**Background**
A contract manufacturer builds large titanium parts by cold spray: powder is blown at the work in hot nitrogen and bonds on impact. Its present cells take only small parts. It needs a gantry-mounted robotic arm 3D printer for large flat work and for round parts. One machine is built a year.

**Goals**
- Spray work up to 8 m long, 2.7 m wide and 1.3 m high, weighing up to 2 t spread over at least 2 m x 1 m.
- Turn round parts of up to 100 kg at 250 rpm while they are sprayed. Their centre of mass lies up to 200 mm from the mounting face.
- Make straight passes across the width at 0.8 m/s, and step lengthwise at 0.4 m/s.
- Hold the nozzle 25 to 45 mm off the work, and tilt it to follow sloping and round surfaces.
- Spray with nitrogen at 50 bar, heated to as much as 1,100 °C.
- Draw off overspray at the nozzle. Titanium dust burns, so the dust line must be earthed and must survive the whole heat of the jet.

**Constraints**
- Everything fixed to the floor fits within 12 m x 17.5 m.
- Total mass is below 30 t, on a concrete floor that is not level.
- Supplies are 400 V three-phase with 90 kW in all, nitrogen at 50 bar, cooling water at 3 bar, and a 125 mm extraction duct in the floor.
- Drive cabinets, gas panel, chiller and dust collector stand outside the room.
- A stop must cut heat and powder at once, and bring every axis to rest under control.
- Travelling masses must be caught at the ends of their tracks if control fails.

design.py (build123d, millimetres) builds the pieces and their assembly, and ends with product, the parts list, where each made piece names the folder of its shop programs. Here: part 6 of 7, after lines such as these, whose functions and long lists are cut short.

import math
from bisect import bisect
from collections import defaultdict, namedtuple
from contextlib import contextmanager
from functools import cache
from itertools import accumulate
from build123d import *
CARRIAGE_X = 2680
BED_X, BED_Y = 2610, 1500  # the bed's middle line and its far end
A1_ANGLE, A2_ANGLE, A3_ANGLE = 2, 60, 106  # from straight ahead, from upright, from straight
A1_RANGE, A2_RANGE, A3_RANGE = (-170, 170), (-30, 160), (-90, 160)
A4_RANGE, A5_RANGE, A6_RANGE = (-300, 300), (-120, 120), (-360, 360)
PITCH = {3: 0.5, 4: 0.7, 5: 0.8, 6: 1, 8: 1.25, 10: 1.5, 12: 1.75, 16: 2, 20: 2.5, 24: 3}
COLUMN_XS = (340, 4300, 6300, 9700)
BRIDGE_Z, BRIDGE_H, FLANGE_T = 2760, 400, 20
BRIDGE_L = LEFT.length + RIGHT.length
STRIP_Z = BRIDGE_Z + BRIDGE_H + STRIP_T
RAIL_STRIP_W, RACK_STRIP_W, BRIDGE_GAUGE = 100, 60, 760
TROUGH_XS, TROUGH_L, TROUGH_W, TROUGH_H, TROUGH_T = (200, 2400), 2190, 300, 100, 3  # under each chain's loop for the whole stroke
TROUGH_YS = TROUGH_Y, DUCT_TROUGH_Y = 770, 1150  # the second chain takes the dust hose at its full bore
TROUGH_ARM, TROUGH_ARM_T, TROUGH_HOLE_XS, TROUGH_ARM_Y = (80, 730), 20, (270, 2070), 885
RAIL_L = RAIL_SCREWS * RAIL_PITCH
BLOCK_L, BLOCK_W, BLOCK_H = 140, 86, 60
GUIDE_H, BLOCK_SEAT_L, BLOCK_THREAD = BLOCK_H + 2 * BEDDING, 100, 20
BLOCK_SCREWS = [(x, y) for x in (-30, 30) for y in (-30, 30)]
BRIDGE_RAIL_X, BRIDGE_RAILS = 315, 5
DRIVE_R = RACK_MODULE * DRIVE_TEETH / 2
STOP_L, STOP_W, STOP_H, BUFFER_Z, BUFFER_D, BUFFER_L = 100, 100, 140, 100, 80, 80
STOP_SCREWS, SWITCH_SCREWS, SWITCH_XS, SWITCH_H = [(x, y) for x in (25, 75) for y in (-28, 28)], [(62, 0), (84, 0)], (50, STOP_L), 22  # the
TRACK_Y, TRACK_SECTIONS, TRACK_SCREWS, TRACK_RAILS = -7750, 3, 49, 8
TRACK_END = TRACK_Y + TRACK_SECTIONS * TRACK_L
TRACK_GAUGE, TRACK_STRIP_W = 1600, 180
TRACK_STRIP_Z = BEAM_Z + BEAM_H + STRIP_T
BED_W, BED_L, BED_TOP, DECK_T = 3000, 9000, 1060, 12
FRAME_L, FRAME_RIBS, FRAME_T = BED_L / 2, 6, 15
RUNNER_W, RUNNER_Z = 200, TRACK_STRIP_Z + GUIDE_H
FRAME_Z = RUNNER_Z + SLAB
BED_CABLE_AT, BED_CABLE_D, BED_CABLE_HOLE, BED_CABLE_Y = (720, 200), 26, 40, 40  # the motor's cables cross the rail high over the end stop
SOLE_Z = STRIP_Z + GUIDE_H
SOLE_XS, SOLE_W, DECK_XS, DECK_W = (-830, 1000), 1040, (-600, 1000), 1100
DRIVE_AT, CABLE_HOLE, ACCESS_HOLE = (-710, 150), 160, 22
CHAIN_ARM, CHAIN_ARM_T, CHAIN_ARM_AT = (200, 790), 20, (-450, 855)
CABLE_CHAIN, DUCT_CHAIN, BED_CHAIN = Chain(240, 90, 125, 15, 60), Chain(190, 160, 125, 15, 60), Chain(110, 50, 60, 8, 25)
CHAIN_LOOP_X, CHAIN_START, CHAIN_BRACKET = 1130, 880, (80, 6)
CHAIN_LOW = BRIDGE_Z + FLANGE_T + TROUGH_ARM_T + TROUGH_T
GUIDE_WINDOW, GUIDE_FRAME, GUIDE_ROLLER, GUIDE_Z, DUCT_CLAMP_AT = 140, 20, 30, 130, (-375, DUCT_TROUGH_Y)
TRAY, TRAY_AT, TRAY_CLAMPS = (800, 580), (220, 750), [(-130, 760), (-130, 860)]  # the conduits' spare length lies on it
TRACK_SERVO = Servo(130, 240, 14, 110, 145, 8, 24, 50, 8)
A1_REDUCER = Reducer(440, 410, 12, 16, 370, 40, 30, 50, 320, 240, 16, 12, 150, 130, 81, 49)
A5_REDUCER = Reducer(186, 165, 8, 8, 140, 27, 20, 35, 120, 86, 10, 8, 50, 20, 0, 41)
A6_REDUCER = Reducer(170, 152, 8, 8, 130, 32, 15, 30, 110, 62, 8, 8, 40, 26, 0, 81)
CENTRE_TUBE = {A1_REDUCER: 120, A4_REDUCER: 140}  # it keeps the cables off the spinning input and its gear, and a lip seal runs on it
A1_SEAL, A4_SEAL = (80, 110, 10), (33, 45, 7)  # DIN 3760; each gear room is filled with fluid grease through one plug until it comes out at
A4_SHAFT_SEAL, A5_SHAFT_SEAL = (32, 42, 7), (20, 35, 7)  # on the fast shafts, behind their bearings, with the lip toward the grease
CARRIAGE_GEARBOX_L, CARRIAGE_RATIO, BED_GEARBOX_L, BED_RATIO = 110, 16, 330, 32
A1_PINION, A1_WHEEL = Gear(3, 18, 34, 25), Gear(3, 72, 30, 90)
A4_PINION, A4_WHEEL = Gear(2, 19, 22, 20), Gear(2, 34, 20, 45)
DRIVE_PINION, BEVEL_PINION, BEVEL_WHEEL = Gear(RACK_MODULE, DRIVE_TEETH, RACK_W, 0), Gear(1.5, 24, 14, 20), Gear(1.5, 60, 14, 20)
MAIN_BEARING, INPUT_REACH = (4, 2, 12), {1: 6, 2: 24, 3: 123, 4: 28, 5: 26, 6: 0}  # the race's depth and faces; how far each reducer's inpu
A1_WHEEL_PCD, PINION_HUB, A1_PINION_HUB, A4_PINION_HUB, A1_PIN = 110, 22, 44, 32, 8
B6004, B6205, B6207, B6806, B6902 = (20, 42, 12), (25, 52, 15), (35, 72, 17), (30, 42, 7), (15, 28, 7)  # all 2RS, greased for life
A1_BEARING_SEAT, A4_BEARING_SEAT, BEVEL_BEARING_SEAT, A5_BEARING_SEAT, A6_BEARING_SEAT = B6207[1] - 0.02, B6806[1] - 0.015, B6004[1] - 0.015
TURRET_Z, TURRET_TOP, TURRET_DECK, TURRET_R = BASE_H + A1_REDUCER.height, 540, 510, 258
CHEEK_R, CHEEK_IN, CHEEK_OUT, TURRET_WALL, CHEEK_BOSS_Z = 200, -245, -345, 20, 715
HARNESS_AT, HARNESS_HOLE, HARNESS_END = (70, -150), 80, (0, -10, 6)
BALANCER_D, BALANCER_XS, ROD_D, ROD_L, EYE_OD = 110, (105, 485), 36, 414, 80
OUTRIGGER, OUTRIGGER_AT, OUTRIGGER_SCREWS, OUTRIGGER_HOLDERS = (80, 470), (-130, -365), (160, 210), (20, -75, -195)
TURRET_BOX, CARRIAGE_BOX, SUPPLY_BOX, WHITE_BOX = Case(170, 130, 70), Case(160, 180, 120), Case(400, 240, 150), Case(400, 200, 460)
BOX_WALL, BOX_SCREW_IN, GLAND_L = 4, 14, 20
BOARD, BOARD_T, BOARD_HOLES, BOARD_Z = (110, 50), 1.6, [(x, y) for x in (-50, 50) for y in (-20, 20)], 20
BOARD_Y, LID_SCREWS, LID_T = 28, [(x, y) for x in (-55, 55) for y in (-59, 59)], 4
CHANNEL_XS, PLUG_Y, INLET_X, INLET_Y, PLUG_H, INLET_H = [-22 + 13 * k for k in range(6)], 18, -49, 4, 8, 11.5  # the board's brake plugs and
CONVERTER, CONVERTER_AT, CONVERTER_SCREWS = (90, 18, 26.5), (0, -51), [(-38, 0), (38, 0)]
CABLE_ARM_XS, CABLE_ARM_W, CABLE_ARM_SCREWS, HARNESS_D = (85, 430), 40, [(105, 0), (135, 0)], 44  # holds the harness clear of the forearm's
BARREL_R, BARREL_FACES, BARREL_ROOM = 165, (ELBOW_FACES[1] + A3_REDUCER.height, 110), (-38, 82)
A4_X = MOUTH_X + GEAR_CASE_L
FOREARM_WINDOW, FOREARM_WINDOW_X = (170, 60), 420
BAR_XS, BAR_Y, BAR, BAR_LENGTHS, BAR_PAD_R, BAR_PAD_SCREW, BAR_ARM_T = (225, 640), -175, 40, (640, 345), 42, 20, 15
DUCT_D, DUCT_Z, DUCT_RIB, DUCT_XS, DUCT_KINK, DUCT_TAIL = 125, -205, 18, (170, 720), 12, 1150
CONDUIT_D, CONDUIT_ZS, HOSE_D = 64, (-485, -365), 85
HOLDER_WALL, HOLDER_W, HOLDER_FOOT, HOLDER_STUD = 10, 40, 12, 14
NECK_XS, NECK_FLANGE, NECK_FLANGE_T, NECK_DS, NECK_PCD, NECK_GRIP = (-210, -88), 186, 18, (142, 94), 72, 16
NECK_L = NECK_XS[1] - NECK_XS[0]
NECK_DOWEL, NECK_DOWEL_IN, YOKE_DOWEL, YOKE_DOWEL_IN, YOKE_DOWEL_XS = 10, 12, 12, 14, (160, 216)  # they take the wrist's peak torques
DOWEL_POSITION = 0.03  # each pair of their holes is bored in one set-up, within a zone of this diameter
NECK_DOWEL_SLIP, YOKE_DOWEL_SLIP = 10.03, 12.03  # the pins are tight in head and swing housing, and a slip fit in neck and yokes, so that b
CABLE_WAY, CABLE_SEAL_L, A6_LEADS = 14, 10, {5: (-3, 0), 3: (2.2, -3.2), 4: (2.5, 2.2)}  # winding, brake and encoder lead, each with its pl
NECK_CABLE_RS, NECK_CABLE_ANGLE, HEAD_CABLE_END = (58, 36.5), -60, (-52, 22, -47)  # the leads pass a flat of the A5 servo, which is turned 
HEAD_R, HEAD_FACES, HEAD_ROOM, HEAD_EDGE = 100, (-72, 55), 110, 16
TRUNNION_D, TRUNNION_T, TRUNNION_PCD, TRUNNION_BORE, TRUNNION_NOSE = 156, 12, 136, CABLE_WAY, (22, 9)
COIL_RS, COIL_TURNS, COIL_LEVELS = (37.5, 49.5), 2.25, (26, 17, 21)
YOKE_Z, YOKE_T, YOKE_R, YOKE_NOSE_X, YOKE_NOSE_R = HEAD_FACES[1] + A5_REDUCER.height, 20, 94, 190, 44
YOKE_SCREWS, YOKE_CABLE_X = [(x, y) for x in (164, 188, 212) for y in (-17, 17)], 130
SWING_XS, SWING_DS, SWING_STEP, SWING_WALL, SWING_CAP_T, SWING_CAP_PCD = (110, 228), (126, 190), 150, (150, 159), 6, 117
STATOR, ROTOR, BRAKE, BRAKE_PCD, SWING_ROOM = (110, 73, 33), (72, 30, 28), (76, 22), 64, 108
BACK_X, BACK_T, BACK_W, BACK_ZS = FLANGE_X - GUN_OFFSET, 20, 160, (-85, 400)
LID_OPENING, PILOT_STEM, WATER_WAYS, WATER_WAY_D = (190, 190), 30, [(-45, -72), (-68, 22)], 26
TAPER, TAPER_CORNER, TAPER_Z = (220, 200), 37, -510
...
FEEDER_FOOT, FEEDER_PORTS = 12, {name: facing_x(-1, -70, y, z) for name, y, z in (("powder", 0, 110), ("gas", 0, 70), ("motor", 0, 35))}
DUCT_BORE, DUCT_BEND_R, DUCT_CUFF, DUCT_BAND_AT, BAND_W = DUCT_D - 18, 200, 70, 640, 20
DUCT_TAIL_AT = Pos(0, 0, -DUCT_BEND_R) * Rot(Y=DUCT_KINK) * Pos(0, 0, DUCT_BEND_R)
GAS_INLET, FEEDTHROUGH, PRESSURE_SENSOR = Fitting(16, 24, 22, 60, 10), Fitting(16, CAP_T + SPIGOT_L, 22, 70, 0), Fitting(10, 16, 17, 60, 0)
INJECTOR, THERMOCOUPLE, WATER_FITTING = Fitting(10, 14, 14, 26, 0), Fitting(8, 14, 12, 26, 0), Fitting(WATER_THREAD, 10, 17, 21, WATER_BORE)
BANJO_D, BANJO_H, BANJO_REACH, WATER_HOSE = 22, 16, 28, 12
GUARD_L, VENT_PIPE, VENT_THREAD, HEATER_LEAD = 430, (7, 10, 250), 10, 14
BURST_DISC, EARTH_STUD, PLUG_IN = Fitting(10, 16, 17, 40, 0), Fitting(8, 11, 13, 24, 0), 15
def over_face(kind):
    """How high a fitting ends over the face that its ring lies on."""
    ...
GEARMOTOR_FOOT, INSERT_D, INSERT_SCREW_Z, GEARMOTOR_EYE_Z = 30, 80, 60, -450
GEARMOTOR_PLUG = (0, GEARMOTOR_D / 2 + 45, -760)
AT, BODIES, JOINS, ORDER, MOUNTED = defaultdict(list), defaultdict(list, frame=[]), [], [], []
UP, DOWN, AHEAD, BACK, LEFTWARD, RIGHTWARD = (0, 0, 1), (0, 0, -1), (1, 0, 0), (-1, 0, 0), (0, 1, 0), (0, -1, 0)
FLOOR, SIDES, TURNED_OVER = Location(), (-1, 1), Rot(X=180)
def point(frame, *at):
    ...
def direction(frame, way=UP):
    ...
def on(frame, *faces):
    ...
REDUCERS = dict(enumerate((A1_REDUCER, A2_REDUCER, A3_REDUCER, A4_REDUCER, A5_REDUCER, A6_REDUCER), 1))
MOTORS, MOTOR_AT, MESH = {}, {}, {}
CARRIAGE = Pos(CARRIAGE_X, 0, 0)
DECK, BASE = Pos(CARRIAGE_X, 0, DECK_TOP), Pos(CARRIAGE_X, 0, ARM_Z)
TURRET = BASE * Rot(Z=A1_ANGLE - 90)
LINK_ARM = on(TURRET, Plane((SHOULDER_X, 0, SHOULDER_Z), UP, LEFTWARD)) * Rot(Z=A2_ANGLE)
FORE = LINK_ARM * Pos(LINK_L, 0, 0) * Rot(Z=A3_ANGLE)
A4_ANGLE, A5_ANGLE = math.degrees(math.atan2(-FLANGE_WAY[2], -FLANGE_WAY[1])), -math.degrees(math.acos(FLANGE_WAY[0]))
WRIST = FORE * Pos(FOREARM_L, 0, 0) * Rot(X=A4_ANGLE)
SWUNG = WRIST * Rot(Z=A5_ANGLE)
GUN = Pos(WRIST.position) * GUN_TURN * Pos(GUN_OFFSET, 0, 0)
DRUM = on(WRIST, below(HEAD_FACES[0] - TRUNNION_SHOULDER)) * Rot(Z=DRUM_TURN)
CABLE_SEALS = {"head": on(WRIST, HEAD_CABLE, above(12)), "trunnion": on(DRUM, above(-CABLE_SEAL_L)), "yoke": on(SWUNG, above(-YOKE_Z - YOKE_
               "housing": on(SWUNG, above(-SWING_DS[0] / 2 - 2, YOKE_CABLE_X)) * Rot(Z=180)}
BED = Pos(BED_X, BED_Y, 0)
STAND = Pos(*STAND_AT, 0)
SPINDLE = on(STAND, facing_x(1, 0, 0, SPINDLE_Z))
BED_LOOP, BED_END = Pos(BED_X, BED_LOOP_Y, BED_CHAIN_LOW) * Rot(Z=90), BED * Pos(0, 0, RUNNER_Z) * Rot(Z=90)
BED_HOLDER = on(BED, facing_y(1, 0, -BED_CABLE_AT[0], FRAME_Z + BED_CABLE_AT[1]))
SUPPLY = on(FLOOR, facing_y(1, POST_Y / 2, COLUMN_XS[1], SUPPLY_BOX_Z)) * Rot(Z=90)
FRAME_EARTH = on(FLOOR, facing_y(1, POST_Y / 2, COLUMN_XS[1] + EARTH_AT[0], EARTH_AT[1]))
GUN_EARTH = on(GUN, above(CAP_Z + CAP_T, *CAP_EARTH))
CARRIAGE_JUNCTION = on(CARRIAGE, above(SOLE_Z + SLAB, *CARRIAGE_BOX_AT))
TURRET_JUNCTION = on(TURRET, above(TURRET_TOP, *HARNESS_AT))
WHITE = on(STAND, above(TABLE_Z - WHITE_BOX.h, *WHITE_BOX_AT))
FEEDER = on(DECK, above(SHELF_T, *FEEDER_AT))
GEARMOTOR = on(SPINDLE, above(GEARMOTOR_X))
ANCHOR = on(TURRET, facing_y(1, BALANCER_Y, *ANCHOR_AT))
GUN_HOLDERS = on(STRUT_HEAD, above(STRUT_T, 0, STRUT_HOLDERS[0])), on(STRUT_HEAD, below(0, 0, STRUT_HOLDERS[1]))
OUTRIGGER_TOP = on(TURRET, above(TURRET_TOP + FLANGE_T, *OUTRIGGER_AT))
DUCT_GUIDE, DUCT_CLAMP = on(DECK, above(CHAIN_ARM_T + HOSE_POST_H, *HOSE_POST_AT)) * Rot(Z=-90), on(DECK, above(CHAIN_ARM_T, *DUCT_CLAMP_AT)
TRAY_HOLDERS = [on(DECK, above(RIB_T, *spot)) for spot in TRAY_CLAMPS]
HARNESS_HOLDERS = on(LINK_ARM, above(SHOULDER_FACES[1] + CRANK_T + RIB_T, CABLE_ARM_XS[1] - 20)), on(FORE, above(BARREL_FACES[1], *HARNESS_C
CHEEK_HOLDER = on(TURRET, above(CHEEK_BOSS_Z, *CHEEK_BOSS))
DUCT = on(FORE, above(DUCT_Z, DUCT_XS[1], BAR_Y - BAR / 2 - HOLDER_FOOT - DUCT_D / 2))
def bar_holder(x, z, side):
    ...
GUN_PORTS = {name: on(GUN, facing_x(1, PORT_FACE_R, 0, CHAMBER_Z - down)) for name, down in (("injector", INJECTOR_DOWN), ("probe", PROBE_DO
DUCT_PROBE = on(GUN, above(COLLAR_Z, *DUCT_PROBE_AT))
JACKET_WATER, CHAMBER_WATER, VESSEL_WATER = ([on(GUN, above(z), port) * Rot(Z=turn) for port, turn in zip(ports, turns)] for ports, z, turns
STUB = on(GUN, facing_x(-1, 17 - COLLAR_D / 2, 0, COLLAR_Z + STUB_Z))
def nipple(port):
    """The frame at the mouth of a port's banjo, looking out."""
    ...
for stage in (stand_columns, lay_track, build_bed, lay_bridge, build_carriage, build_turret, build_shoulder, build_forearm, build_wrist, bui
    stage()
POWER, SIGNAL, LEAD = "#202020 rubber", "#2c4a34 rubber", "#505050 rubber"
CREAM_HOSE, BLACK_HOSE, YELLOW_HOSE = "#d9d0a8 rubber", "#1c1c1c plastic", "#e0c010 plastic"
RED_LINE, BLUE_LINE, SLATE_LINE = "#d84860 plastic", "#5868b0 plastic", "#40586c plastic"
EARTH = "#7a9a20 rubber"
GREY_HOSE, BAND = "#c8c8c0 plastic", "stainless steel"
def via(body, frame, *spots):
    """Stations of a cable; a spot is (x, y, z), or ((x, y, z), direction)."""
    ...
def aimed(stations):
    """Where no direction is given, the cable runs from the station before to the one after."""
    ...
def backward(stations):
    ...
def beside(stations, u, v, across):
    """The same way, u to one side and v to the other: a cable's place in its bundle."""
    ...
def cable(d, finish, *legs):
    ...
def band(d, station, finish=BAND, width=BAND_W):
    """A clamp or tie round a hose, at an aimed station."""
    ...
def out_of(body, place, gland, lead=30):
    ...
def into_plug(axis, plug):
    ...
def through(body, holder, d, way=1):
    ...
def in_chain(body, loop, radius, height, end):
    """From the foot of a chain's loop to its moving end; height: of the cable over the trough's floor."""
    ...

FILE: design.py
def wire_gantry():
    column = Pos(COLUMN_XS[1], 0, 0)
    tails = {"power": via("carriage", DECK, ((-240, 700, -40), DOWN), ((-400, 690, -160), BACK), (-685, 690, -90)) + backward(out_of("carriage", CARRIAGE_JUNCTION, CARRIAGE_GLANDS["power"])),
             "signal": via("carriage", DECK, ((-280, 735, -10), DOWN), ((-400, 745, -90), BACK), (-615, 680, -70)) + backward(out_of("carriage", CARRIAGE_JUNCTION, CARRIAGE_GLANDS["signal"])),
             **{name: through("carriage", holder, CONDUIT_D)[:1] for name, holder in zip(("heater", "fluids"), TRAY_HOLDERS)}}
    rolled = lambda chain, y: (via("frame", FLOOR, *[((x, y, CHAIN_LOW + chain.h / 2 + 3), BACK) for x in (TROUGH_XS[1] + TROUGH_L + 50, CHAIN_LOOP_X + 500)])
                               + in_chain("carriage", Pos(CHAIN_LOOP_X, y, CHAIN_LOW), CHAIN_R, chain.h / 2 + 3, CHAIN_ENDS[1]))
    for name, d, finish, y in (("power", 34, POWER, 690), ("signal", 18, SIGNAL, 722), ("heater", 28, POWER, 760), ("fluids", 38, LEAD, 830)):
        x = point(on(SUPPLY, SUPPLY_GLANDS[name][0]), 0, 0, 0)[0] - COLUMN_XS[1]
        cable(d, finish, out_of("frame", SUPPLY, SUPPLY_GLANDS[name], 300), via("frame", column, (x + 250, y - 120, 2400), ((520, y, 2680), UP)), rolled(CABLE_CHAIN, y), tails[name])
    # The dust line keeps its bore down to the collector's duct in the floor: 0.24 kg/s of air moves at 22 m/s in it, and at 32 when hot
    cable(DUCT_D - 4, LEAD, via("frame", column, *[((710, DUCT_TROUGH_Y, z), UP) for z in (0, 2510)]), rolled(DUCT_CHAIN, DUCT_TROUGH_Y)[:-1],
          via("carriage", DECK, ((CHAIN_ARM_AT[0] - 150, DUCT_TROUGH_Y, CHAIN_ARM_T + DUCT_CHAIN.h / 2 + 3), AHEAD)), through("carriage", DUCT_CLAMP, DUCT_D)[:1])
    cable(8, EARTH, out_of("frame", SUPPLY, SUPPLY_GLANDS["earth"], 10), via("frame", FRAME_EARTH, ((0, 0, EARTH_STUD.high), DOWN)))
    for plug, (name, d, finish, x) in enumerate((("motor", 14, POWER, -790), ("resolver", 8, SIGNAL, -650))):
        y = DRIVE_AT[1] + 46 * (2 * plug - 1)
        cable(d, finish, out_of("carriage", CARRIAGE_JUNCTION, CARRIAGE_GLANDS[name], 150), via("carriage", DECK, ((x + 20, (y + 360) / 2 + 20, 290 - 30 * plug), RIGHTWARD)), into_plug("carriage", plug))
    for name, way, x in (("near switch", -1, SWITCH_XS[0]), ("far switch", 1, BRIDGE_L - SWITCH_XS[0])):
        ledge = BRIDGE_Z + FLANGE_T + TROUGH_ARM_T + 12
        cable(6, LEAD, out_of("frame", SUPPLY, SUPPLY_GLANDS[name], 600), via("frame", column, ((way * 30, 608, 2680), UP), ((way * 110, 606, ledge), (way, 0, 0))),
              via("frame", FLOOR, ((x - way * 30, 606, ledge), (way, 0, 0)), ((x + way * 20, 580, ledge + 150), UP), ((x + way * 30, 560, STRIP_Z + 60), UP), (x + way * 40, 430, STRIP_Z + STOP_H + 14),
                  ((x, BRIDGE_GAUGE / 2, STRIP_Z + STOP_H + SWITCH_H / 2), (-way, 0, 0))))
    skirt = lambda name, x, d: out_of("frame", SUPPLY, SUPPLY_GLANDS[name], 10) + via("frame", column, (x, 480, 900), (x, 1020, 160), ((x, 1250, d / 2), LEFTWARD))
    edge, rail_x = BED_X + 1190, BED_X + TRACK_GAUGE / 2
    for name, x, way, y in (("front switch", -40, -1, TRACK_Y + SWITCH_XS[0]), ("back switch", -70, 1, TRACK_END - SWITCH_XS[0])):
        cable(6, LEAD, skirt(name, x, 6), via("frame", FLOOR, ((edge + 200, 1420, 3), BACK), ((edge, 1420 + way * 200, 3), (0, way, 0)), ((edge, y - way * 200, 3), (0, way, 0)), ((edge - 170, y, 300), UP),
                                              ((edge - 220, y + way * 30, 660), UP), (rail_x + 50, y + way * 40, TRACK_STRIP_Z + STOP_H + 14), ((rail_x, y, TRACK_STRIP_Z + STOP_H + SWITCH_H / 2), (0, -way, 0))))
    for plug, (name, d, finish, x) in enumerate((("bed", 14, POWER, 30), ("bed resolver", 8, SIGNAL, -5))):
        shift, side, z, height = 25 * plug, 18 * plug - 8, into_plug("bed", plug)[0][1].Z, BED_CHAIN.h / 2 + 3
        loop, lift, crossing = BED_LOOP * Pos(0, side, 0), 11 * plug - 4, FRAME_Z + BED_CABLE_AT[1]
        cable(d, finish, skirt(name, x, d), via("frame", FLOOR, ((COLUMN_XS[1] + x, 4750, d / 2), LEFTWARD), ((edge, 5330 + shift, d / 2), BACK), ((BED_X + 500, 5330 + shift, 30), BACK), ((BED_X + 100 - shift, 5330, 280), UP)),
              via("frame", loop, *[((x, 0, height), BACK) for x in (BED_CHAIN_ENDS[0] + 440, 300)]), in_chain("bed", loop, BED_CHAIN_R, height, BED_CHAIN_ENDS[1]),
              via("bed", BED, ((-90 - side, 240, 800), UP)), through("bed", BED_HOLDER * Pos(0, -lift, 0), BED_CABLE_D, -1),
              via("bed", BED, *[((x, BED_CABLE_Y, crossing + lift), BACK) for x in (-920, -1000)], ((-1470, 70, z + 110), BACK), ((-1600, 110, z + 40), DOWN)), into_plug("bed", plug))
    for name, gland, d, finish, x, out in (("spindle", "supply", 24, POWER, 70, 0), ("spindle control", "control", 12, SIGNAL, 105, 30)):
        cable(d, finish, skirt(name, x, d), via("frame", FLOOR, ((4700, 1450 - out, d / 2), AHEAD), ((5300 - out, 900, d / 2), RIGHTWARD), ((5500 - out, -1700, d / 2), RIGHTWARD)),
              via("frame", STAND, ((-400, -500 - out, d / 2), AHEAD), ((150 - out, -470 - out, 60), AHEAD), ((310 - 2 * out, -260, 600), UP)), backward(out_of("frame", WHITE, WHITE_GLANDS[gland])))
    cable(20, POWER, out_of("frame", WHITE, WHITE_GLANDS["motor"]), via("frame", STAND, (-500, -300, 1150), ((-1010, -200, 1330), UP), ((-1020, -130, 1750), UP)), via("frame", GEARMOTOR, (GEARMOTOR_PLUG, UP)))
    cable(10, SIGNAL, out_of("frame", WHITE, WHITE_GLANDS["encoder"]), via("frame", STAND, (-600, -270, 1050), ((-1080, -60, 1300), UP)), via("frame", GEARMOTOR, ((0, -55, GEARMOTOR_ZS[3] + 40), LEFTWARD)))

def through_a5(u, v, level):
    """The way of one of A6's leads from the wrist tube into the swing housing; u, v: its place in the seals; level: that of its coil on the drum."""
    gripped = lambda body, seal: via(body, CABLE_SEALS[seal], *[((u, v, z), UP) for z in (0, CABLE_SEAL_L)])
    neck, r, (start, end) = on(WRIST, facing_x(1, NECK_XS[0])), NECK_CABLE_RS[0], NECK_CABLE_ENDS
    lead_in = via("wrist", neck * NECK_TURN, ((r, 0, -260), UP), ((r + 1, 0, -25), UP)) + via("wrist", neck, *[(tuple(at), tuple(NECK_CABLE_WAY)) for at in (start, end - NECK_CABLE_WAY * 12)])
    across = direction(CABLE_SEALS["head"], AHEAD)
    dry_room = beside(via("wrist", WRIST, ((-18, 10, -52), (1, -0.55, -0.2))), u, v, across) + via("wrist", DRUM, ((u, v, -TRUNNION_SHOULDER - 2), UP))
    coil, steps = via("wrist", DRUM, ((u, v, TRUNNION_NOSE[1] - 1), UP), ((u, v + 8 - level, level), RIGHTWARD), ((14, -32, level), AHEAD)), round(8 * COIL_TURNS)
    for k in range(steps + 1):
        body, radius = "wrist" if 2 * k < steps else "swing", COIL_RS[0] + (COIL_RS[1] - COIL_RS[0]) * k / steps
        coil += via(body, DRUM * Rot(Z=45 * (k - 1)), ((radius, 0, level), LEFTWARD))
    coil += via("swing", SWUNG, ((YOKE_CABLE_X - u - level, -v, -YOKE_Z - B6205[2] - level), AHEAD))
    return beside(lead_in, u, v, across) + gripped("wrist", "head") + dry_room + gripped("wrist", "trunnion") + coil + gripped("swing", "yoke") + gripped("swing", "housing")


def wire_arm():
    leaving = defaultdict(list)  # where each axis's cables begin in the turret box: power first, signal last
    cable(34, POWER, out_of("carriage", CARRIAGE_JUNCTION, CARRIAGE_GLANDS["arm"]), via("carriage", DECK, (-330, 170, -85), ((-120, 25, -105), AHEAD), ((0, 0, 20), UP), ((0, 0, 110), UP)),
          via("turret", TURRET, ((0, 0, 280), UP)), via("turret", TURRET_JUNCTION, ((*HARNESS_END[:2], -2 * GLAND_L), UP), (HARNESS_END, UP)))
    for plug, (d, finish, u) in enumerate(((FEEDS[1], POWER, -4.5), (8, SIGNAL, 7.5))):
        y = 64 * (2 * plug - 1)
        start = lambda name: beside(out_of("turret", TURRET_JUNCTION, TURRET_GLANDS[name], 10), u, 0, UP)
        leaving[1].append(cable(d, finish, start("a1"), via("turret", TURRET, ((-120, -185, 690 - 10 * plug), UP), ((-135, -185, 780), UP), ((-135, (y - 185) / 2, 845 + 45 * plug), LEFTWARD)), into_plug("a1", plug)))
        leaving[2].append(cable(d, finish, start("a2"), via("turret", TURRET, (330, -330, 630 + u), (520, -600, 540 + y), ((660, -712, 500 + y), AHEAD)), into_plug("a2", plug)))
    # A bight over the shoulder serves A2. A free bow of 1300 between the two clamps serves A3, which asks 1150 at most
    link = (out_of("turret", TURRET_JUNCTION, TURRET_GLANDS["arm"], 10) + via("turret", TURRET, (340, -100, 720)) + via("link", LINK_ARM, (-40, -480, -80), (190, -380, -50), (250, -110, 30)) + through("link", HARNESS_HOLDERS[0], HARNESS_D)
            + via("link", LINK_ARM, (600, -90, 200), (760, -330, 290)) + via("forearm", FORE, (-400, 260, 270), (-230, 130, 170)) + through("forearm", HARNESS_HOLDERS[1], HARNESS_D))
    forearm = (via("forearm", FORE, (200, 90, 175), (345, 15, 200), ((FOREARM_WINDOW_X, 0, 125), DOWN), ((FOREARM_WINDOW_X, 0, 70), DOWN), ((500, 5, 5), AHEAD), ((720, 0, 0), AHEAD), ((A4_X + 70, 0, 0), AHEAD))
               + via("wrist", WRIST, ((-620, 0, 0), AHEAD)))
    across = direction(TURRET, LEFTWARD)
    for plug, (d, finish) in enumerate(((FEEDS[3], POWER), (6, SIGNAL))):
        y, z, small = 64 * (2 * plug - 1), 31 * (2 * plug - 1), d - 2
        leaving[3].append(cable(d, finish, beside(link, -9, 9 * plug - 2, across), via("forearm", FORE, (140, 150, 260), ((0, (y + 170) / 2, 400 + 15 * (1 - plug)), RIGHTWARD)), into_plug("a3", plug)))
        leaving[4].append(cable(small, finish, beside(link, 8 * plug - 2, -10 + plug, across), via("forearm", FORE, ((100, 185, 130), LEFTWARD), ((0, 230, 95 + z / 3), BACK), (-230, 150, 70 + z), ((-420, 40, z), BACK), ((-480, -8, -z), RIGHTWARD)),
                                into_plug("a4", plug)))
        leaving[5].append(cable(small, finish, beside(link + forearm, 1 + 7 * plug, 9 - 3 * plug, across), via("wrist", WRIST * Rot(X=NECK_CABLE_ANGLE), ((-500, 0, -z), AHEAD)), into_plug("a5", plug)))
    ends = (((SWING_WALL[0], 0, -43), AHEAD), ((STATOR_X, 0, -43), AHEAD)), (((YOKE_CABLE_X - 1, 3, -BRAKE[0] / 2), UP),), ((122, -2, -36), ((SWING_XS[0] + 6, 0, -ENCODER[1] / 2), UP))
    for (d, (u, v)), finish, level, end in zip(A6_LEADS.items(), (POWER, LEAD, SIGNAL), COIL_LEVELS, ends):
        leaving[6].append(cable(d, finish, beside(link + forearm, u + 2, v, across), through_a5(u, v, level), via("swing", SWUNG, *end)))
    wire_turret_box(leaving)


FEEDS = {1: 14, 2: 14, 3: 11, 4: 9, 5: 9, 6: 5}  # the motors' cables, of 4, 4, 2.5, 1.5, 1.5 and 0.5 mm2


def wire_turret_box(leaving):
    """The harness fans out: power to each motor's cable, 24 V to the board and the converter, and from these to each brake and resolver."""
    box = lambda *spots: via("turret", TURRET_JUNCTION, *spots)
    harness = lambda u, v: box(((HARNESS_END[0] + u, HARNESS_END[1] + v, HARNESS_END[2]), UP))
    front = CONVERTER_AT[1] + CONVERTER[1] / 2
    cable(4, RED_LINE, harness(-6, 6), box((-18, -2, 46), (-40, 18, 56), ((INLET_X, BOARD_Y - INLET_Y, BOARD_Z + INLET_H), DOWN)))
    cable(3, SIGNAL, harness(-4, -6), box(((-4, front, BOX_WALL + CONVERTER[2] - 5), RIGHTWARD)))
    for (axis, starts), x in zip(sorted(leaving.items()), CHANNEL_XS):
        u, v = bolt_circle(18, len(FEEDS), 3)[axis - 1]
        over_board = box((u + 22, v - 6, 40)) if axis > 2 else []
        cable(FEEDS[axis], POWER, harness(u, v), over_board, [starts[0]])
        cable(2, RED_LINE, box(((x - 2, BOARD_Y - PLUG_Y, BOARD_Z + PLUG_H), UP)), [starts[-2]])
        cable(3, SIGNAL, box(((12 * axis - 42, front, BOX_WALL + CONVERTER[2] - 6), LEFTWARD)), box((12 * axis - 42 + (14 if axis > 1 else -14), -20, 40)), [starts[-1]])


def dress_arm():
    holders = [OUTRIGGER_TOP * Pos(0, y, 0) for y in OUTRIGGER_HOLDERS]
    yellow, black = (bar_holder(BAR_XS[0], z, 1) for z in CONDUIT_ZS[::-1])
    # Slack for A1, behind the carriage. The dust hose hangs in a loop of 3.2 m and is drawn out through its guide; each conduit lies on the tray in a bight of 2.2 m, where 1.85 is asked at most
    reserve = through("carriage", DUCT_CLAMP, DUCT_D) + via("carriage", DECK, (50, 1330, -20), (270, 1680, -290), (20, 2020, -360), (-300, 2050, 0), (-450, 1620, 480)) + via("carriage", DUCT_GUIDE, ((0, 0, GUIDE_Z), AHEAD))
    # Slack for A2 and A3, from the last clamp on the turret to the first on the forearm. Over their whole ranges, taut over the A2 servo and with a bend at each clamp, the duct asks 2600,
    # the yellow conduit 2450 and the black 1700. They have 2900, 2700 and 2000: the duct arches over the link, the conduits sag in front of the servo
    duct = aimed(reserve + through("turret", holders[2], DUCT_D) + via("link", LINK_ARM, (0, -600, -470), (510, -820, -300), (800, -810, -230), (1140, -610, -170))
                 + via("forearm", FORE, (-180, -160, -165)) + via("forearm", DUCT, ((DUCT_XS[0] - DUCT_XS[1], 0, 0), AHEAD)))
    for finish, stretch in ((CREAM_HOSE, duct[:-3]), (GREY_HOSE, duct[-4:-1]), (CREAM_HOSE, duct[-2:])):  # a smooth elbow lies over the arm's own
        cable(DUCT_D - 4, finish, stretch)
    for body, at, way in (duct[-4], duct[-2]):
        for side in SIDES:
            band(DUCT_D - 4, (body, at + way * side * 40, way))
    # Slack for the wrist. In any attitude of the gun, with a bend at each end, the dust hose asks 1550 and each conduit 2550; they have 1800, 2950 and 3050, and the rest takes them round the wrist.
    # A4 and A6 have the ranges of the bare arm. With the hoses on, the controller holds each to half a turn either way from this pose, and keeps the strut off the forearm
    tail = aimed(via("forearm", DUCT * DUCT_TAIL_AT, ((DUCT_TAIL, 0, 0), AHEAD)) + via("gun", GUN, (-770, -700, -380), (-770, -790, -560), (-690, -760, -760), (-510, -540, -830), (-300, -90, -770))
                 + via("gun", STUB, ((0, 0, STUB_L + BAND_W), DOWN), ((0, 0, STUB_L), DOWN)))
    cable(HOSE_D - 5, CREAM_HOSE, tail)
    cable(3, GREY_HOSE, beside(tail[:-1], HOSE_D / 2 - 1, 0, RIGHTWARD))  # bonds the collar to the duct's helix, and is tied to the hose
    band(HOSE_D - 5, tail[1], BLACK_HOSE, 6), band(HOSE_D - 5, tail[4], BLACK_HOSE, 6), band(HOSE_D - 5, tail[-2])
    bight = lambda holder, y, back, z: through("carriage", holder, CONDUIT_D) + via("carriage", DECK, ((250, y, 46), AHEAD), ((250 + (y - back) / 2, (y + back) / 2, 75), RIGHTWARD), ((250, back, z), BACK), ((-170, back, z), BACK))
    cable(CONDUIT_D - 4, BLACK_HOSE, bight(TRAY_HOLDERS[0], TRAY_CLAMPS[0][1], 400, 105), via("carriage", DECK, (-430, 400, 190), (-500, 400, 440)), through("turret", holders[1], CONDUIT_D), via("turret", TURRET, (230, -420, 450), (500, -390, 680)),
          through("turret", CHEEK_HOLDER, CONDUIT_D), via("turret", TURRET, (1180, -430, 570)), via("link", LINK_ARM, (660, 340, -620), (850, 150, -830), (1020, -60, -720)), via("forearm", FORE, (-10, -10, -550)), through("forearm", black, CONDUIT_D),
          via("forearm", FORE, (740, -360, -690), (1230, -670, -950), (1570, -680, -1030), (1710, -560, -860)), via("gun", GUN, (-830, -650, 320), (-750, -430, 650)), through("gun", GUN_HOLDERS[1], CONDUIT_D), via("gun", GUN_HOLDERS[1], ((110, 0, 44), AHEAD)))
    cable(CONDUIT_D - 4, YELLOW_HOSE, bight(TRAY_HOLDERS[1], TRAY_CLAMPS[1][1], 330, 130), via("carriage", DECK, (-350, 380, 280), (-370, 350, 510)), through("turret", holders[0], CONDUIT_D), via("turret", TURRET, (250, -440, 640), (710, -520, 680)),
          via("link", LINK_ARM, (500, 340, -670)), via("forearm", FORE, (30, 200, -590), (0, 10, -430)), through("forearm", yellow, CONDUIT_D), via("forearm", FORE, (700, -70, -420), (1100, -50, -510), (1540, -210, -580)),
          via("gun", GUN, (-770, -850, 170), (-650, -760, 530), (-690, -400, 830)), through("gun", GUN_HOLDERS[0], CONDUIT_D), via("gun", GUN_HOLDERS[0], ((40, 0, 44), AHEAD)))
    for name, d, finish, y in (("powder", 8, SLATE_LINE, 0), ("gas", 8, BLUE_LINE, 12), ("motor", 8, LEAD, 24)):
        cable(d, finish, via("carriage", on(FEEDER, FEEDER_PORTS[name]), ((0, 0, GLAND_L), UP)), via("carriage", DECK, (600, 960 + y, 30), ((-170, 960 + y, 30), BACK), ((-235, 915, 70 + y), RIGHTWARD)),
              via("carriage", TRAY_HOLDERS[1], ((-HOLDER_W / 2, y - 12, HOLDER_FOOT + CONDUIT_D - 10), AHEAD)))


def plumb_gun():
    black = lambda u, v: via("gun", GUN_HOLDERS[1], ((110, u, 44 + v), AHEAD))
    yellow = lambda u, v: via("gun", GUN_HOLDERS[0], ((40, u, 44 + v), AHEAD))
    down = lambda x, y, z: ((x, y, z), DOWN)
    top = CAP_Z + CAP_T
    for k, (x, y) in enumerate(HEATER_PORTS):
        cable(HEATER_LEAD, SLATE_LINE, black(15 * k - 15, 5 * (k % 2) - 8), via("gun", GUN, (-190, -150 + 15 * k, 790 + 15 * k), down(x, y, 740), down(x, y, top + over_face(FEEDTHROUGH))))
    cable(16, BLUE_LINE, yellow(0, 14), via("gun", GUN, (-240, -150, 910), (-70, -45, 930), down(0, 0, 800), down(0, 0, top + over_face(GAS_INLET))))
    cable(7, BLACK_HOSE, black(-8, 14), via("gun", GUN, (-100, -60, 860), (130, 70, 990), (300, 140, 890), (170, 90, 850), down(*SENSOR_PORT, 720), down(*SENSOR_PORT, top + over_face(PRESSURE_SENSOR))))
    cable(5, LEAD, black(18, 6), via("gun", GUN, (-150, -110, 870), down(*GUARD_PORT, 780), down(*GUARD_PORT, top + over_face(THERMOCOUPLE))))
    cable(8, EARTH, black(0, -18), via("gun", GUN, (-150, -170, 780), down(0.8 * CAP_EARTH[0], -10, 680), down(0.8 * CAP_EARTH[0], -5, 580)), via("gun", GUN_EARTH, ((0, 0, EARTH_STUD.high), DOWN)))
    past = lambda x, y: [down(0.7 * x, 0.7 * y, 660), down(x, y, 450), down(x, y, 0)]
    into = lambda port: via("gun", nipple(port), ((0, 0, 0), DOWN))
    # The lines inside the covers are of PTFE in a stainless braid. 0.1 kg/s of water takes 6.5 kW from nozzle, chamber and vessel in turn; with feed and return of 12 bore it loses 1.3 bar.
    cable(WATER_HOSE, BLUE_LINE, yellow(14, -8), via("gun", GUN, (-260, -110, 860), (-120, 20, 880), *past(*GUN_WAYS[1]), (-92, 62, -260), down(*WATER_WAYS[1], TAPER_Z + 20), down(*WATER_WAYS[1], TAPER_Z - 25)), into(JACKET_WATER[0]))
    cable(WATER_HOSE, RED_LINE, backward(into(JACKET_WATER[1])), via("gun", GUN, ((-45, -46, -559), RIGHTWARD), ((*WATER_WAYS[0], TAPER_Z - 16), UP), ((*WATER_WAYS[0], TAPER_Z + 20), UP), ((0, -80, -440), AHEAD), (52, -66, -456)),
          into(CHAMBER_WATER[0]))
    cable(WATER_HOSE, RED_LINE, backward(into(CHAMBER_WATER[1])), via("gun", GUN, (-40, 85, -135)), into(VESSEL_WATER[0]))
    cable(WATER_HOSE, RED_LINE, yellow(-14, -8), via("gun", GUN, (-350, -300, 760), (-230, -280, 670), (-70, -190, 740), (-60, -130, 930), *past(*GUN_WAYS[0])[:2], down(*GUN_WAYS[0], 330), ((-52, -108, 275), AHEAD)), into(VESSEL_WATER[1]))
    for d, finish, start, way, port, kind in ((8, SLATE_LINE, yellow(0, -12), GUN_WAYS[2], "injector", INJECTOR), (5, LEAD, black(10, 14), GUN_WAYS[3], "probe", THERMOCOUPLE)):
        cable(d, finish, start, via("gun", GUN, (-200, -140, 850), (20, 0.5 * way[1] - 20, 900), *past(*way), (100, 0.3 * way[1], -200)), via("gun", GUN_PORTS[port], ((0, 0, over_face(kind)), DOWN)))
    # The duct probe's lead is tied down the strut and the back plate, and runs outside the taper to the collar
    x, z = STRUT_TOP
    cable(4, GREY_HOSE, black(-16, -6), via("gun", GUN, (-330, -235, 770), (BACK_X + 0.8 * x, -60, STRUT_Z + 0.85 * z), (BACK_X + 0.5 * x, -22, STRUT_Z + 0.55 * z), (BACK_X - 60, -24, STRUT_Z + 90), down(BACK_X - 8, -BACK_W / 2 - 6, 100), (BACK_X - 8, -BACK_W / 2 - 6, BACK_ZS[0]),
                                            (-122, -52, TAPER_Z), (-70, -34, -610)), via("gun", DUCT_PROBE, ((0, 0, over_face(THERMOCOUPLE)), DOWN)))


for stage in (wire_gantry, wire_arm, dress_arm, plumb_gun):
    stage()


# ================================================================ the list of pieces
S235, S355, C45, CASE_STEEL = "mild steel S235", "structural steel S355", "steel C45", "case-hardening steel 16MnCr5"
IRON, STAINLESS, ALUMINIUM, SHEET_ALUMINIUM = "ductile iron", "stainless steel 316", "aluminium 6061-T6", "aluminium 5052-H32"
BLUE, BLACK, ORANGE, GREY, SILVER = "#1c6cd0 paint", "#161616 paint", "#e0561a paint", "#8c8a86 paint", "#a4a6aa paint"
MADE = {
    (S355, BLACK): "Column foot, Column post, Column head, Skirt side, Skirt slope, Long gusset, Short gusset, Doubler, Trough arm, Runner, Bed web, Bed rib, Stringer, Bed drive plate, Drive brace, Drive gusset, Chain foot, Carriage sole, Carriage side, "
                   "Carriage tie, Carriage deck, Striker, Chain arm, Hose post, Hose tray, Feeder shelf, Cable arm, Anchor foot, Anchor post, Outrigger, Stand foot, Stand post, Knee, Spindle table, Headstock end, Headstock side, Headstock lid",
    (S355, BLUE): "Left bottom flange, Right bottom flange, Left web, Right web, Left top flange, Right top flange, Left rail strip, Right rail strip, Left rack strip, Right rack strip, Bridge end, "
                  "Diaphragm, Stiffener, Lug, Strap, Track beam, Stool plate, Track pad, Track end, Track strip, Rack ledge, Short rack ledge, Splice lug, Trough seat",
    (S355, "#d8b01c paint"): "End stop", (S355, "#d8d4b8 paint"): "Trestle", (S355, ORANGE): "Crank disc", (S235, BLACK): "Trough, Bed trough", (S235, GREY): "Deck panel, Edge panel",
    (S355, "#d4d6d8 paint"): "Motor plate", (S235, "blackened steel"): "Bearing keeper", ("foam", "black foam"): "Link bung, Forearm bung",
    (IRON, BLACK): "Base", (IRON, ORANGE): "Turret, Link arm, Forearm",
    (C45, "blackened steel"): "Large coupling, Small coupling, A1 shaft, A4 shaft, Rotor shaft, Balancer pin, Trunnion, Tool flange, Pilot, Spindle, Faceplate",
    (CASE_STEEL, "steel"): "A1 pinion, A1 wheel, A4 pinion, A4 wheel",
    (ALUMINIUM, ORANGE): "Gear case", (ALUMINIUM, SILVER): "Tube flange, Wrist tube, Wrist neck, Wrist head, Drive yoke, Bearing yoke, Swing housing, Swing cap",
    (ALUMINIUM, "aluminium"): "Bar arm, Upper bar, Lower bar, Back plate, Gun frame, Gun brace, Strut foot, Strut, Strut head, Collar, Collar stub",
    (SHEET_ALUMINIUM, "#f2aaa6 paint"): "Near shroud, Far shroud, Shroud lid", (SHEET_ALUMINIUM, "#1450c0 paint"): "Near taper, Far taper, Taper ring, Taper floor",
    (STAINLESS, "stainless steel"): "Vessel, Vessel sleeve, Vessel cap, Vessel cone, Mixing chamber, Chamber sleeve, Water jacket, Jacket sleeve, Water socket, Stay",
    ("PA12", "#8e9094 plastic"): "Yoke cover, Cable drum", ("FR4", "green plastic"): "Brake board",
}
# Socket screws are of class 12.9 and hexagon bolts 10.9, torqued and set with locking compound; those on the gun's hot parts are A4-80, with anti-seize paste.
STANDARDS = {"Screw": "ISO4762", "Stainless screw": "ISO4762", "Washer": "ISO7089", "Bolt": "ISO4017", "Sunk screw": "ISO10642", "Stainless sunk screw": "ISO10642", "Button screw": "ISO7380", "Set screw": "ISO4026", "Nut": "ISO4032", "Pin": "ISO2338"}
PIECES = {name: {"folder": name.lower().replace(" ", "_"), "material": material, "finish": finish} for (material, finish), names in MADE.items() for name in names.split(", ")}
PIECES.update({name: {"bought": f"{STANDARDS[kind]} {size}"} for name in AT for kind, _, size in [name.rpartition(" ")] if kind in STANDARDS})
PIECES.update({name: {**piece, "material": STAINLESS, "finish": "stainless steel"} for name, piece in PIECES.items() if name.startswith("Stainless")})
PIECES.update({f"Bearing {size} {part}": {"bought": f"BEARING {size}"} for size in (6004, 6205, 6902) for part in ("inner", "outer")})
PIECES["Encoder magnet"] = {"bought": "MAGNET 6x3"}


def threads(face, points, size, depth, male=False, pitch=None):
    return [{"male": male, "d": size, "pitch": pitch or PITCH[size], "from": point(Location(face), x, y, 0), "to": point(Location(face), x, y, -depth)} for x, y in points]


def buy(sold_as, finish, grams, material="steel", **more):
    """grams: the mass of each part of the unit; more: the threads of the part that has them, as (part, threads)."""
    for name, mass in grams.items():
        PIECES[name] = {"bought": sold_as, "finish": finish, "material": material, "grams": mass, **{word: value for word, (part, value) in more.items() if name.endswith(part)}}


def stud(size, length, pitch=None):
    return "", threads(Plane.XY, ORIGIN, size, length, True, pitch)


for size, rating, masses in (("Large", "5 kW, 3500 rpm, 30 N m", (15000, 6000, 3500, 1000)), ("Shoulder", "6 kW, 3500 rpm, 42 N m", (20000, 8000, 4000, 1000)),
                             ("Track", "3.5 kW, 3000 rpm, 17 N m", (7500, 3000, 1800, 600)), ("Small", "2 kW, 3500 rpm, 8 N m", (3600, 1400, 900, 400))):
    buy(f"AC servo motor 400 V, {rating} continuous at standstill, with 24 V brake and resolver", "#18181a paint", {f"{size} servo {part}": mass for part, mass in zip(("stator", "rotor", "brake", "resolver"), masses)})
# The tilting moment that each main bearing is bought for. A4 has the crossed roller races of a size 200 bearing reducer; the wrist asks 1700 N m of them at rest, 2500 at 0.5 g.
TILT = {1: 20000, 2: 11000, 3: 4000, 4: 3300, 5: 1600, 6: 1100}
for axis, masses in enumerate(((24000, 34000, 4500), (20000, 42000, 1400), (11000, 25000, 2500), (3400, 6200, 450), (2800, 4900, 150), (2200, 4200, 170)), 1):
    reducer = REDUCERS[axis]
    buy(f"cycloidal reducer {reducer.ratio}:1, {reducer.od} across, sealed, with main bearings for {TILT[axis]} N m{' and centre tube' * (reducer in CENTRE_TUBE)}", "#c8501c paint" if axis < 4 else SILVER, {f"A{axis} reducer {part}": mass for part, mass in zip(("case", "hub", "input"), masses)},
        threads=("hub", threads(above(reducer.height), hub_holes(reducer), reducer.hub_screw, 2 * reducer.hub_screw)))
PIECES["A1 reducer input"]["threads"] = threads(below(-A1_REDUCER.depth - INPUT_REACH[1]), bolt_circle(A1_WHEEL_PCD, 6), 8, 18)
for name, ratio, length, masses in (("Carriage", CARRIAGE_RATIO, CARRIAGE_GEARBOX_L, (11000, 3800, 1900)), ("Bed", BED_RATIO, BED_GEARBOX_L, (26000, 3800, 5000))):
    buy(f"planetary gearbox {ratio}:1 with slotted flange and hardened pinion, module 4, 25 teeth", BLACK, {f"{name} gearbox {part}": mass for part, mass in zip(("case", "pinion", "input"), masses)},
        threads=("case", threads(below(-length), servo_holes(TRACK_SERVO), 8, 20)))
buy("BEARING 6207", "steel", {"Bearing 6207 inner": 110, "Bearing 6207 outer": 180})
buy("BEARING 6806", "steel", {"Bearing 6806 inner": 10, "Bearing 6806 outer": 16})
buy("bevel pinion shaft, module 1.5, 24 teeth, hardened", "steel", {"Bevel pinion": 440})
buy("bevel gear, module 1.5, 60 teeth, hardened", "steel", {"Bevel wheel": 510})
buy("frameless servo motor 400 V, 1 kW, 4000 rpm, 5 N m", "steel", {"A6 stator": 1150, "A6 rotor": 680})
buy("spring-applied brake 24 V, 8 N m", "blackened steel", {"A6 brake": 560, "A6 brake disc": 90})
buy("magnetic absolute encoder module 5 V, 17 bit, SSI", "green plastic", {"A6 encoder": 8}, "FR4")
buy("feedback converter module 24 V, five resolver inputs, one SSI input with its 5 V supply, battery-backed turn counters", "grey plastic", {"Resolver converter": 70}, "ABS")
buy("pulling gas spring balancer 28 kN, 305 stroke, with bushed eyes", BLACK, {"Balancer cylinder": 14500, "Balancer rod": 6000})
for name, lengths in (("Bridge rail", BRIDGE_RAILS), ("Track rail", TRACK_RAILS)):
    buy(f"profile rail size 45 x {RAIL_L}, hardened and ground, one of a matched row of {lengths}", "steel", {name: 20600})
buy("linear ball guide block size 45, with wipers", "steel", {"Guide block": 2800}, threads=("", threads(above(BLOCK_H), BLOCK_SCREWS, 10, BLOCK_THREAD)))
buy("gear rack module 4, hardened and ground, 8042 in butted lengths", "blackened steel", {"Bridge rack": 84000})
buy("gear rack module 4, hardened and ground, 6283 in butted lengths", "blackened steel", {"Track rack": 65500})
buy("cellular end buffer 80 x 80, 700 J, on an M12 stud", "black rubber", {"Buffer": 480}, "rubber", threads=stud(12, 20))
buy("laser overtravel switch 24 V, settable from 50 to 500, with a second output for homing", "#d8b01c plastic", {"Overtravel switch": 60}, "PBT-GF30")  # set to trip 250 before the carriage's buffers, 60 before the bed's
for name, chain, masses in (("chain", CABLE_CHAIN, (24000, 11000)), ("duct chain", DUCT_CHAIN, (27000, 13000)), ("bed chain", BED_CHAIN, (6000, 900))):
    for run, state, mass in zip(("Lower", "Upper"), ("fixed", "moving"), masses):
        buy(f"energy chain {chain.w} x {chain.h}, {state} run", "black plastic", {f"{run} {name}": mass}, "PA6-GF30")
for name, mass in (("Bridge rail bed", 560), ("Track rail bed", 560), ("Bridge rack bed", 1600), ("Track rack bed", 1600), ("Block pad", 55)):
    buy(f"steel-filled epoxy chocking resin, {mass} g", "grey plastic", {name: mass}, "resin")
buy("circlip DIN 471 45 x 1.75", "blackened steel", {"A4 circlip": 8}, "spring steel", flexible=("", True))
buy("heavy washer DIN 6340 25 x 60 x 8, hardened", "blackened steel", {"Pin washer": 147})
buy("wedge anchor M24 with washer and nut", "zinc steel", {"Anchor": 490})
buy("supply terminal box 400 V 160 A, IP65, with isolator, fuses, earth bar, glands and a walled-off bulkhead for hoses", "#c8c8c4 paint", {"Supply box": 9000}, threads=("", threads(above(SUPPLY_BOX.h), ORIGIN, STOP_BUTTON_D, BOX_WALL, pitch=1.5)))
buy("emergency stop button 24 V, two break contacts", "red plastic", {"Stop button": 60}, "PA6", threads=stud(STOP_BUTTON_D, 40, 1.5))
buy("junction box 400 V, IP65, with terminals and glands", BLACK, {"Carriage box": 2200}, "aluminium")
buy("die-cast connection box, IP65, with glands", BLACK, {"Turret box": 700}, "aluminium",
    threads=("", threads(above(TURRET_BOX.h), LID_SCREWS, 4, 14) + threads(above(BOARD_Z), BOARD_POSTS, 3, 10) + threads(above(BOX_WALL), shifted(CONVERTER_SCREWS, CONVERTER_AT), 3, BOX_WALL)))
buy("lid of the connection box, with gasket", BLACK, {"Turret box lid": 240}, "aluminium")
buy("inverter cabinet 400 V 11 kW, IP54, with safe-stop inputs, brake output and filter fan", "#ecece4 paint", {"White box": 22000}, threads=("", threads(above(WHITE_BOX.h), WHITE_BOX_SCREWS, 8, BOX_WALL + 12)))
buy("powder feeder 60 bar, 5 to 75 micron, 30 kg/h, 24 V", "stainless steel", {"Powder feeder": 28000}, "stainless steel")
buy("hose clamp 125 on an M12 stud", "aluminium", {"Duct holder": 480}, "aluminium", threads=stud(12, HOLDER_STUD))
buy("conduit clamp 64 on an M12 stud", "black plastic", {"Conduit holder": 150}, "PA6-GF30", threads=stud(12, HOLDER_STUD))
for name, d, mass in (("Harness holder", HARNESS_D, 110), ("Cable holder", BED_CABLE_D, 80)):
    buy(f"cable clamp {d} on an M12 stud", "black plastic", {name: mass}, "PA6-GF30", threads=stud(12, HOLDER_STUD))
buy("roller hose guide 140 x 140 on an M12 swivel stud", "aluminium", {"Duct guide": 1800}, "aluminium", threads=stud(12, HOLDER_STUD))
for name, size, mass in (("A1 seal", A1_SEAL, 60), ("A4 seal", A4_SEAL, 8), ("A4 shaft seal", A4_SHAFT_SEAL, 7), ("A5 shaft seal", A5_SHAFT_SEAL, 7)):
    buy("shaft seal DIN 3760 {} x {} x {}".format(*size), "black rubber", {name: mass}, "NBR rubber")
buy("taper screw plug DIN 906 M10", "zinc steel", {"Grease plug": 5}, threads=stud(10, 10))
buy("blanking plug 7 x 8", "black rubber", {"Drain plug": 1}, "NBR rubber")
buy("blanking plug 16 x 8", "black rubber", {"Neck plug": 2}, "NBR rubber")
buy("cable grommet 14, for three leads", "black rubber", {"Cable seal": 1}, "NBR rubber")
buy("sealing cap 110 x 12, rubber on a steel cup", "black rubber", {"Sealing cap": 90}, "NBR rubber")
buy("grommet 40 x 26", "black rubber", {"Cable grommet": 30}, "NBR rubber")
buy("terminal boot 1000 V, IP65, for a lead of 14", "#b03828 rubber", {"Terminal boot": 18}, "silicone rubber")
# The whole dust line is of this fabric. With all 32 kW of the jet in 0.24 kg/s of air it reaches 153 C; the duct probe trips the heater at 200.
buy("ribbed extraction duct 125, silicone-coated glass fabric for 260 C, with earthed wire helix, reducer and band clamps", CREAM_HOSE, {"Ribbed duct": 2600}, "silicone rubber")
buy("grommet 26 x 20", "black rubber", {"Grommet": 3}, "silicone rubber")
buy("split grommet 50 x 13", "black rubber", {"Frame grommet": 50}, "silicone rubber")
# The graphite rings are a quarter thicker than their recesses, and are drawn as squeezed
for name, size, mass in (("Vessel seal", "124 x 116 x 4", 8), ("Cone seal", "33 x 25 x 2.5", 1), ("Nozzle seal", "33 x 25 x 2.5", 1)):
    buy(f"graphite ring seal {size}", "#303030 paint", {name: mass}, "graphite")
buy("zirconia-faced ceramic fibre tube 116 x 96", "white plastic", {"Vessel liner": 1000}, "ceramic")
buy("zirconia-faced ceramic fibre funnel 106 to 25", "white plastic", {"Cone liner": 130}, "ceramic")
buy("zirconia-faced ceramic fibre tube 25 x 15", "white plastic", {"Chamber liner": 90}, "ceramic")
buy("flanged gas heater element 400 V 45 kW, with three stud terminals", "#c8b090 plastic", {"Heater": 4800}, "ceramic")
for size, (bore, od, thick) in PORT_RING.items():
    buy(f"copper sealing ring DIN 7603 A {size} x {od} x {thick}, annealed", "copper", {f"Copper ring {size}": round(size * thick / 16, 1)}, "copper")
buy("tungsten carbide de Laval nozzle, throat 2.5, exit 5.8", "steel", {"Nozzle": 800}, "tungsten carbide")
for name, sold_as, kind, mass in (("Gas inlet", "gas fitting M16 x 1.5, 100 bar", GAS_INLET, 130), ("Feedthrough", "ceramic power feedthrough M16 x 1.5, 690 V 70 A, with sliding contact", FEEDTHROUGH, 180),
                                  ("Pressure sensor", "pressure sensor 24 V, 100 bar, M10 x 1", PRESSURE_SENSOR, 90), ("Burst disc", "burst disc plug M10 x 1, 57 bar", BURST_DISC, 50),
                                  ("Powder injector", "powder injector tube in a compression fitting M10 x 1", INJECTOR, 35), ("Thermocouple", "thermocouple type K, M8 x 1", THERMOCOUPLE, 25),
                                  ("Water fitting", "banjo water fitting M14 x 1.5, bore 8", WATER_FITTING, 55), ("Duct probe", "thermocouple type K, M8 x 1, 55 long, for the dust line's over-temperature cut-out", THERMOCOUPLE, 28),
                                  ("Heater guard", "thermocouple type N, M8 x 1, 430 long, for the heater's over-temperature cut-out", THERMOCOUPLE, 50)):
    buy(sold_as, "stainless steel", {name: mass}, "stainless steel", threads=stud(kind.size, kind.thread, PORT_PITCH[kind.size]))
buy("earth stud M8 with toothed lock washer", "stainless steel", {"Earth stud": 25}, "stainless steel", threads=stud(EARTH_STUD.size, EARTH_STUD.thread))
PIECES["Burst disc"]["threads"] += threads(above(BURST_DISC.high), ORIGIN, VENT_PIPE[1], VENT_THREAD + 3)

buy("pipe nipple 10 x 250, M10", "stainless steel", {"Vent pipe": 80}, "stainless steel", threads=("", threads(below(0), ORIGIN, VENT_PIPE[1], VENT_THREAD, True)))
buy("flexible jaw coupling size 48, 525 N m, bored 60", "steel", {"Spindle coupling": 3000, "Motor hub": 3000, "Coupling spider": 80})
PIECES["Coupling spider"].update(finish="red plastic", material="TPE")
buy("laminated shim 60 x 22 x 5", "stainless steel", {"Motor shim": 95}, "stainless steel")
buy("helical gear motor 400 V 11 kW, 300 rpm, with brake and encoder", "#2c5cc8 paint", {"Gear motor": 190000, "Gear motor shaft": 9000, "Gear motor brake": 18000})
PIECES["Gear motor brake"]["finish"] = BLACK
buy("flange bearing UCF212", BLACK, {"Flange bearing": 3000, "Bearing insert": 1400}, threads=("insert", threads(facing_y(1, INSERT_D / 2, 0, INSERT_SCREW_Z), ORIGIN, 10, (INSERT_D - SPINDLE_D) / 2)))
buy("aluminium former sheet 2400 x 1200 x 12", "#9a9894 paint", {"Build sheet": 93000}, "aluminium", prop=("", True))
buy("sprayed titanium billet", "steel", {"Billet": 99000}, "titanium", prop=("", True))


# ================================================================ joints, gearing and drives
def joint(name, on_body, moves, frame, travel=None, drawn=0, kind="hinge", way=UP):
    limits = {"range": [round(end - drawn, 1) for end in travel]} if travel else {}
    return {"name": name, "type": kind, "on": on_body, "moves": moves, "at": point(frame, 0, 0, 0), "axis": direction(frame, way), **limits}


def couple(follows, drive, ratio, first, second, **words):
    return {"follows": follows, "drive": drive, "ratio": ratio, "between": [first, second], **words}


STOP_GAP = STOP_L + BUFFER_L
CARRIAGE_RANGE = (STOP_GAP - SOLE_XS[0], BRIDGE_L - STOP_GAP - SOLE_XS[1])
BED_RANGE = (TRACK_Y + STOP_GAP + BED_L, TRACK_END - STOP_GAP)
JOINTS = [
    joint("bed", "frame", "bed", BED * Pos(0, -FRAME_L, RUNNER_Z), BED_RANGE, BED_Y, "slide", LEFTWARD),
    joint("carriage", "frame", "carriage", CARRIAGE * Pos(0, 0, SOLE_Z), CARRIAGE_RANGE, CARRIAGE_X, "slide", AHEAD),
    joint("a1", "carriage", "turret", on(BASE, above(TURRET_Z)), A1_RANGE, A1_ANGLE),
    joint("a2", "turret", "link", on(LINK_ARM, above(CHEEK_IN)), A2_RANGE, A2_ANGLE),
    joint("a3", "link", "forearm", on(FORE, above(BARREL_FACES[0])), A3_RANGE, A3_ANGLE),
    joint("a4", "forearm", "wrist", on(FORE, facing_x(1, A4_X)), A4_RANGE, A4_ANGLE),
    joint("a5", "wrist", "swing", WRIST, A5_RANGE, A5_ANGLE),
    joint("a6", "swing", "gun", on(SWUNG, facing_x(1, SWING_XS[1])), A6_RANGE),
    joint("spindle", "frame", "spindle", on(SPINDLE, above(HEADSTOCK_XS[0]))),
    joint("balancer", "turret", "balancer", ANCHOR),
    joint("balancer rod", "balancer", "balancer rod", AT["Balancer cylinder"][0] * Pos(BALANCER_XS[1], 0, 0), kind="slide", way=AHEAD),
    joint("a1 gear", "turret", "a1 gear", on(TURRET, above(TURRET_Z))),
    joint("a4 gear", "forearm", "a4 gear", on(FORE, facing_x(1, A4_X))),
    joint("a5 gear", "wrist", "a5 gear", on(WRIST, above(HEAD_FACES[1]))),
    joint("a6 rotor", "swing", "a6 rotor", on(SWUNG, facing_x(1, SWING_WALL[1]))),
    *(joint(f"{axis} pinion", axis, f"{axis} pinion", AT[f"{axis.capitalize()} gearbox case"][0]) for axis in MESH),
    *(joint(f"{axis} rotor", body, f"{axis} rotor", place) for axis, (body, place, _) in MOTOR_AT.items()),
]
TURN_PER_MM = 180 / (math.pi * DRIVE_R)
GEARED = {axis: f"a{axis} gear" if axis in (1, 4, 5) else f"a{axis} rotor" for axis in REDUCERS}
COUPLES = [
    couple("bed pinion", "bed", -TURN_PER_MM, MESH["bed"][1], "Track rack-1"),
    couple("carriage pinion", "carriage", -TURN_PER_MM, MESH["carriage"][1], "Bridge rack-1"),
    *(couple(f"{axis} rotor", f"{axis} pinion", ratio, MESH[axis][2], MESH[axis][1], unit=True) for axis, ratio in (("bed", BED_RATIO), ("carriage", CARRIAGE_RATIO))),
    *(couple(GEARED[axis], f"a{axis}", -reducer.ratio, f"A{axis} reducer input-1", f"A{axis} reducer hub-1", unit=True) for axis, reducer in REDUCERS.items()),
    couple("a1 rotor", "a1 gear", A1_WHEEL.teeth / A1_PINION.teeth, "A1 pinion-1", "A1 wheel-1"),
    couple("a4 rotor", "a4 gear", -A4_WHEEL.teeth / A4_PINION.teeth, "A4 pinion-1", "A4 wheel-1"),
    couple("a5 rotor", "a5 gear", BEVEL_WHEEL.teeth / BEVEL_PINION.teeth, "Bevel pinion-1", "Bevel wheel-1"),
]
# Rated: the motor's standstill torque through its gearing, at 71 to 92%. Peak: what the reducer or pinion bears.
# At full reach gravity asks about 8000 N m of A2; the balancer takes 3700 of it, which leaves the reducer under the 4900 that it bears for life.
RATINGS = {"bed": (10000, 20000, 490), "carriage": (5000, 10000, 980), "a1": (4500, 7800, 100), "a2": (8400, 12000, 88), "a3": (4500, 9000, 90),
           "a4": (800, 1300, 150), "a5": (650, 1500, 120), "a6": (330, 800, 190), "spindle": (340, 500, 1800)}


# ================================================================ what is held closer than its process usually holds it
def dowelled(datums, d, holes):
    return {"datums": datums, "features": [{"at": at, "d": d, "position": DOWEL_POSITION} for at in holes]}


YOKE_DOWELS = [(x, 0, YOKE_T / 2) for x in YOKE_DOWEL_XS]
TOLERANCES = {
    "Wrist neck": dowelled([(NECK_PCD / 2, 0, NECK_L), (BEVEL_BEARING_SEAT / 2, 0, NECK_L - B6004[2])], NECK_DOWEL_SLIP, [(x, y, NECK_L - NECK_DOWEL_IN / 2) for x, y in NECK_DOWELS]),
    "Wrist head": dowelled([(NECK_XS[1], NECK_PCD / 2, 0), (NECK_XS[1] + 2, B6004[1] / 2, 0)], NECK_DOWEL, [(NECK_XS[1] + NECK_DOWEL_IN / 2, y, z) for y, z in NECK_DOWELS]),
    "Drive yoke": dowelled([(YOKE_R, 0, 0), (A5_REDUCER.spigot / 2, 0, YOKE_T / 2)], YOKE_DOWEL_SLIP, YOKE_DOWELS),
    "Bearing yoke": dowelled([(YOKE_R, 0, 0), (A5_BEARING_SEAT / 2, 0, B6205[2] / 2)], YOKE_DOWEL_SLIP, YOKE_DOWELS),
    "Swing housing": dowelled([(A6_REDUCER.pcd / 2, 0, SWING_XS[1]), (A6_REDUCER.pilot / 2, 0, SWING_XS[1] - A6_REDUCER.depth / 2)], YOKE_DOWEL,
                              [(0, s * (YOKE_Z - YOKE_DOWEL_IN / 2), z) for s in SIDES for z in YOKE_DOWEL_XS]),
}


if __name__ == "__main__":
    assembly = Compound(children=[
        *[at * piece for piece in [make_column_foot()] for at in AT["Column foot"]],  # Column foot
        *[at * piece for piece in [make_column_post()] for at in AT["Column post"]],  # Column post
        *[at * piece for piece in [make_skirt_side()] for at in AT["Skirt side"]],  # Skirt side
        *[at * piece for piece in [make_skirt_slope()] for at in AT["Skirt slope"]],  # Skirt slope
        *[at * piece for piece in [make_column_head()] for at in AT["Column head"]],  # Column head
        *[at * piece for piece in [make_long_gusset()] for at in AT["Long gusset"]],  # Long gusset
        *[at * piece for piece in [make_short_gusset()] for at in AT["Short gusset"]],  # Short gusset
        *[at * piece for piece in [make_doubler()] for at in AT["Doubler"]],  # Doubler
        *[at * piece for piece in [make_track_beam()] for at in AT["Track beam"]],  # Track beam
        *[at * piece for piece in [make_stool_plate()] for at in AT["Stool plate"]],  # Stool plate
        *[at * piece for piece in [make_track_pad()] for at in AT["Track pad"]],  # Track pad
        *[at * piece for piece in [make_track_strip()] for at in AT["Track strip"]],  # Track strip
        *[at * piece for piece in [make_track_end()] for at in AT["Track end"]],  # Track end
        AT["Rack ledge"][0] * make_rack_ledge(),  # Rack ledge-1
        AT["Short rack ledge"][0] * make_short_rack_ledge(),  # Short rack ledge-1
        *[at * piece for piece in [make_splice_lug()] for at in AT["Splice lug"]],  # Splice lug
        *[at * piece for piece in [make_trough_seat()] for at in AT["Trough seat"]],  # Trough seat
        *[at * piece for piece in [make_bed_trough()] for at in AT["Bed trough"]],  # Bed trough
        *[at * piece for piece in [make_drive_brace()] for at in AT["Drive brace"]],  # Drive brace
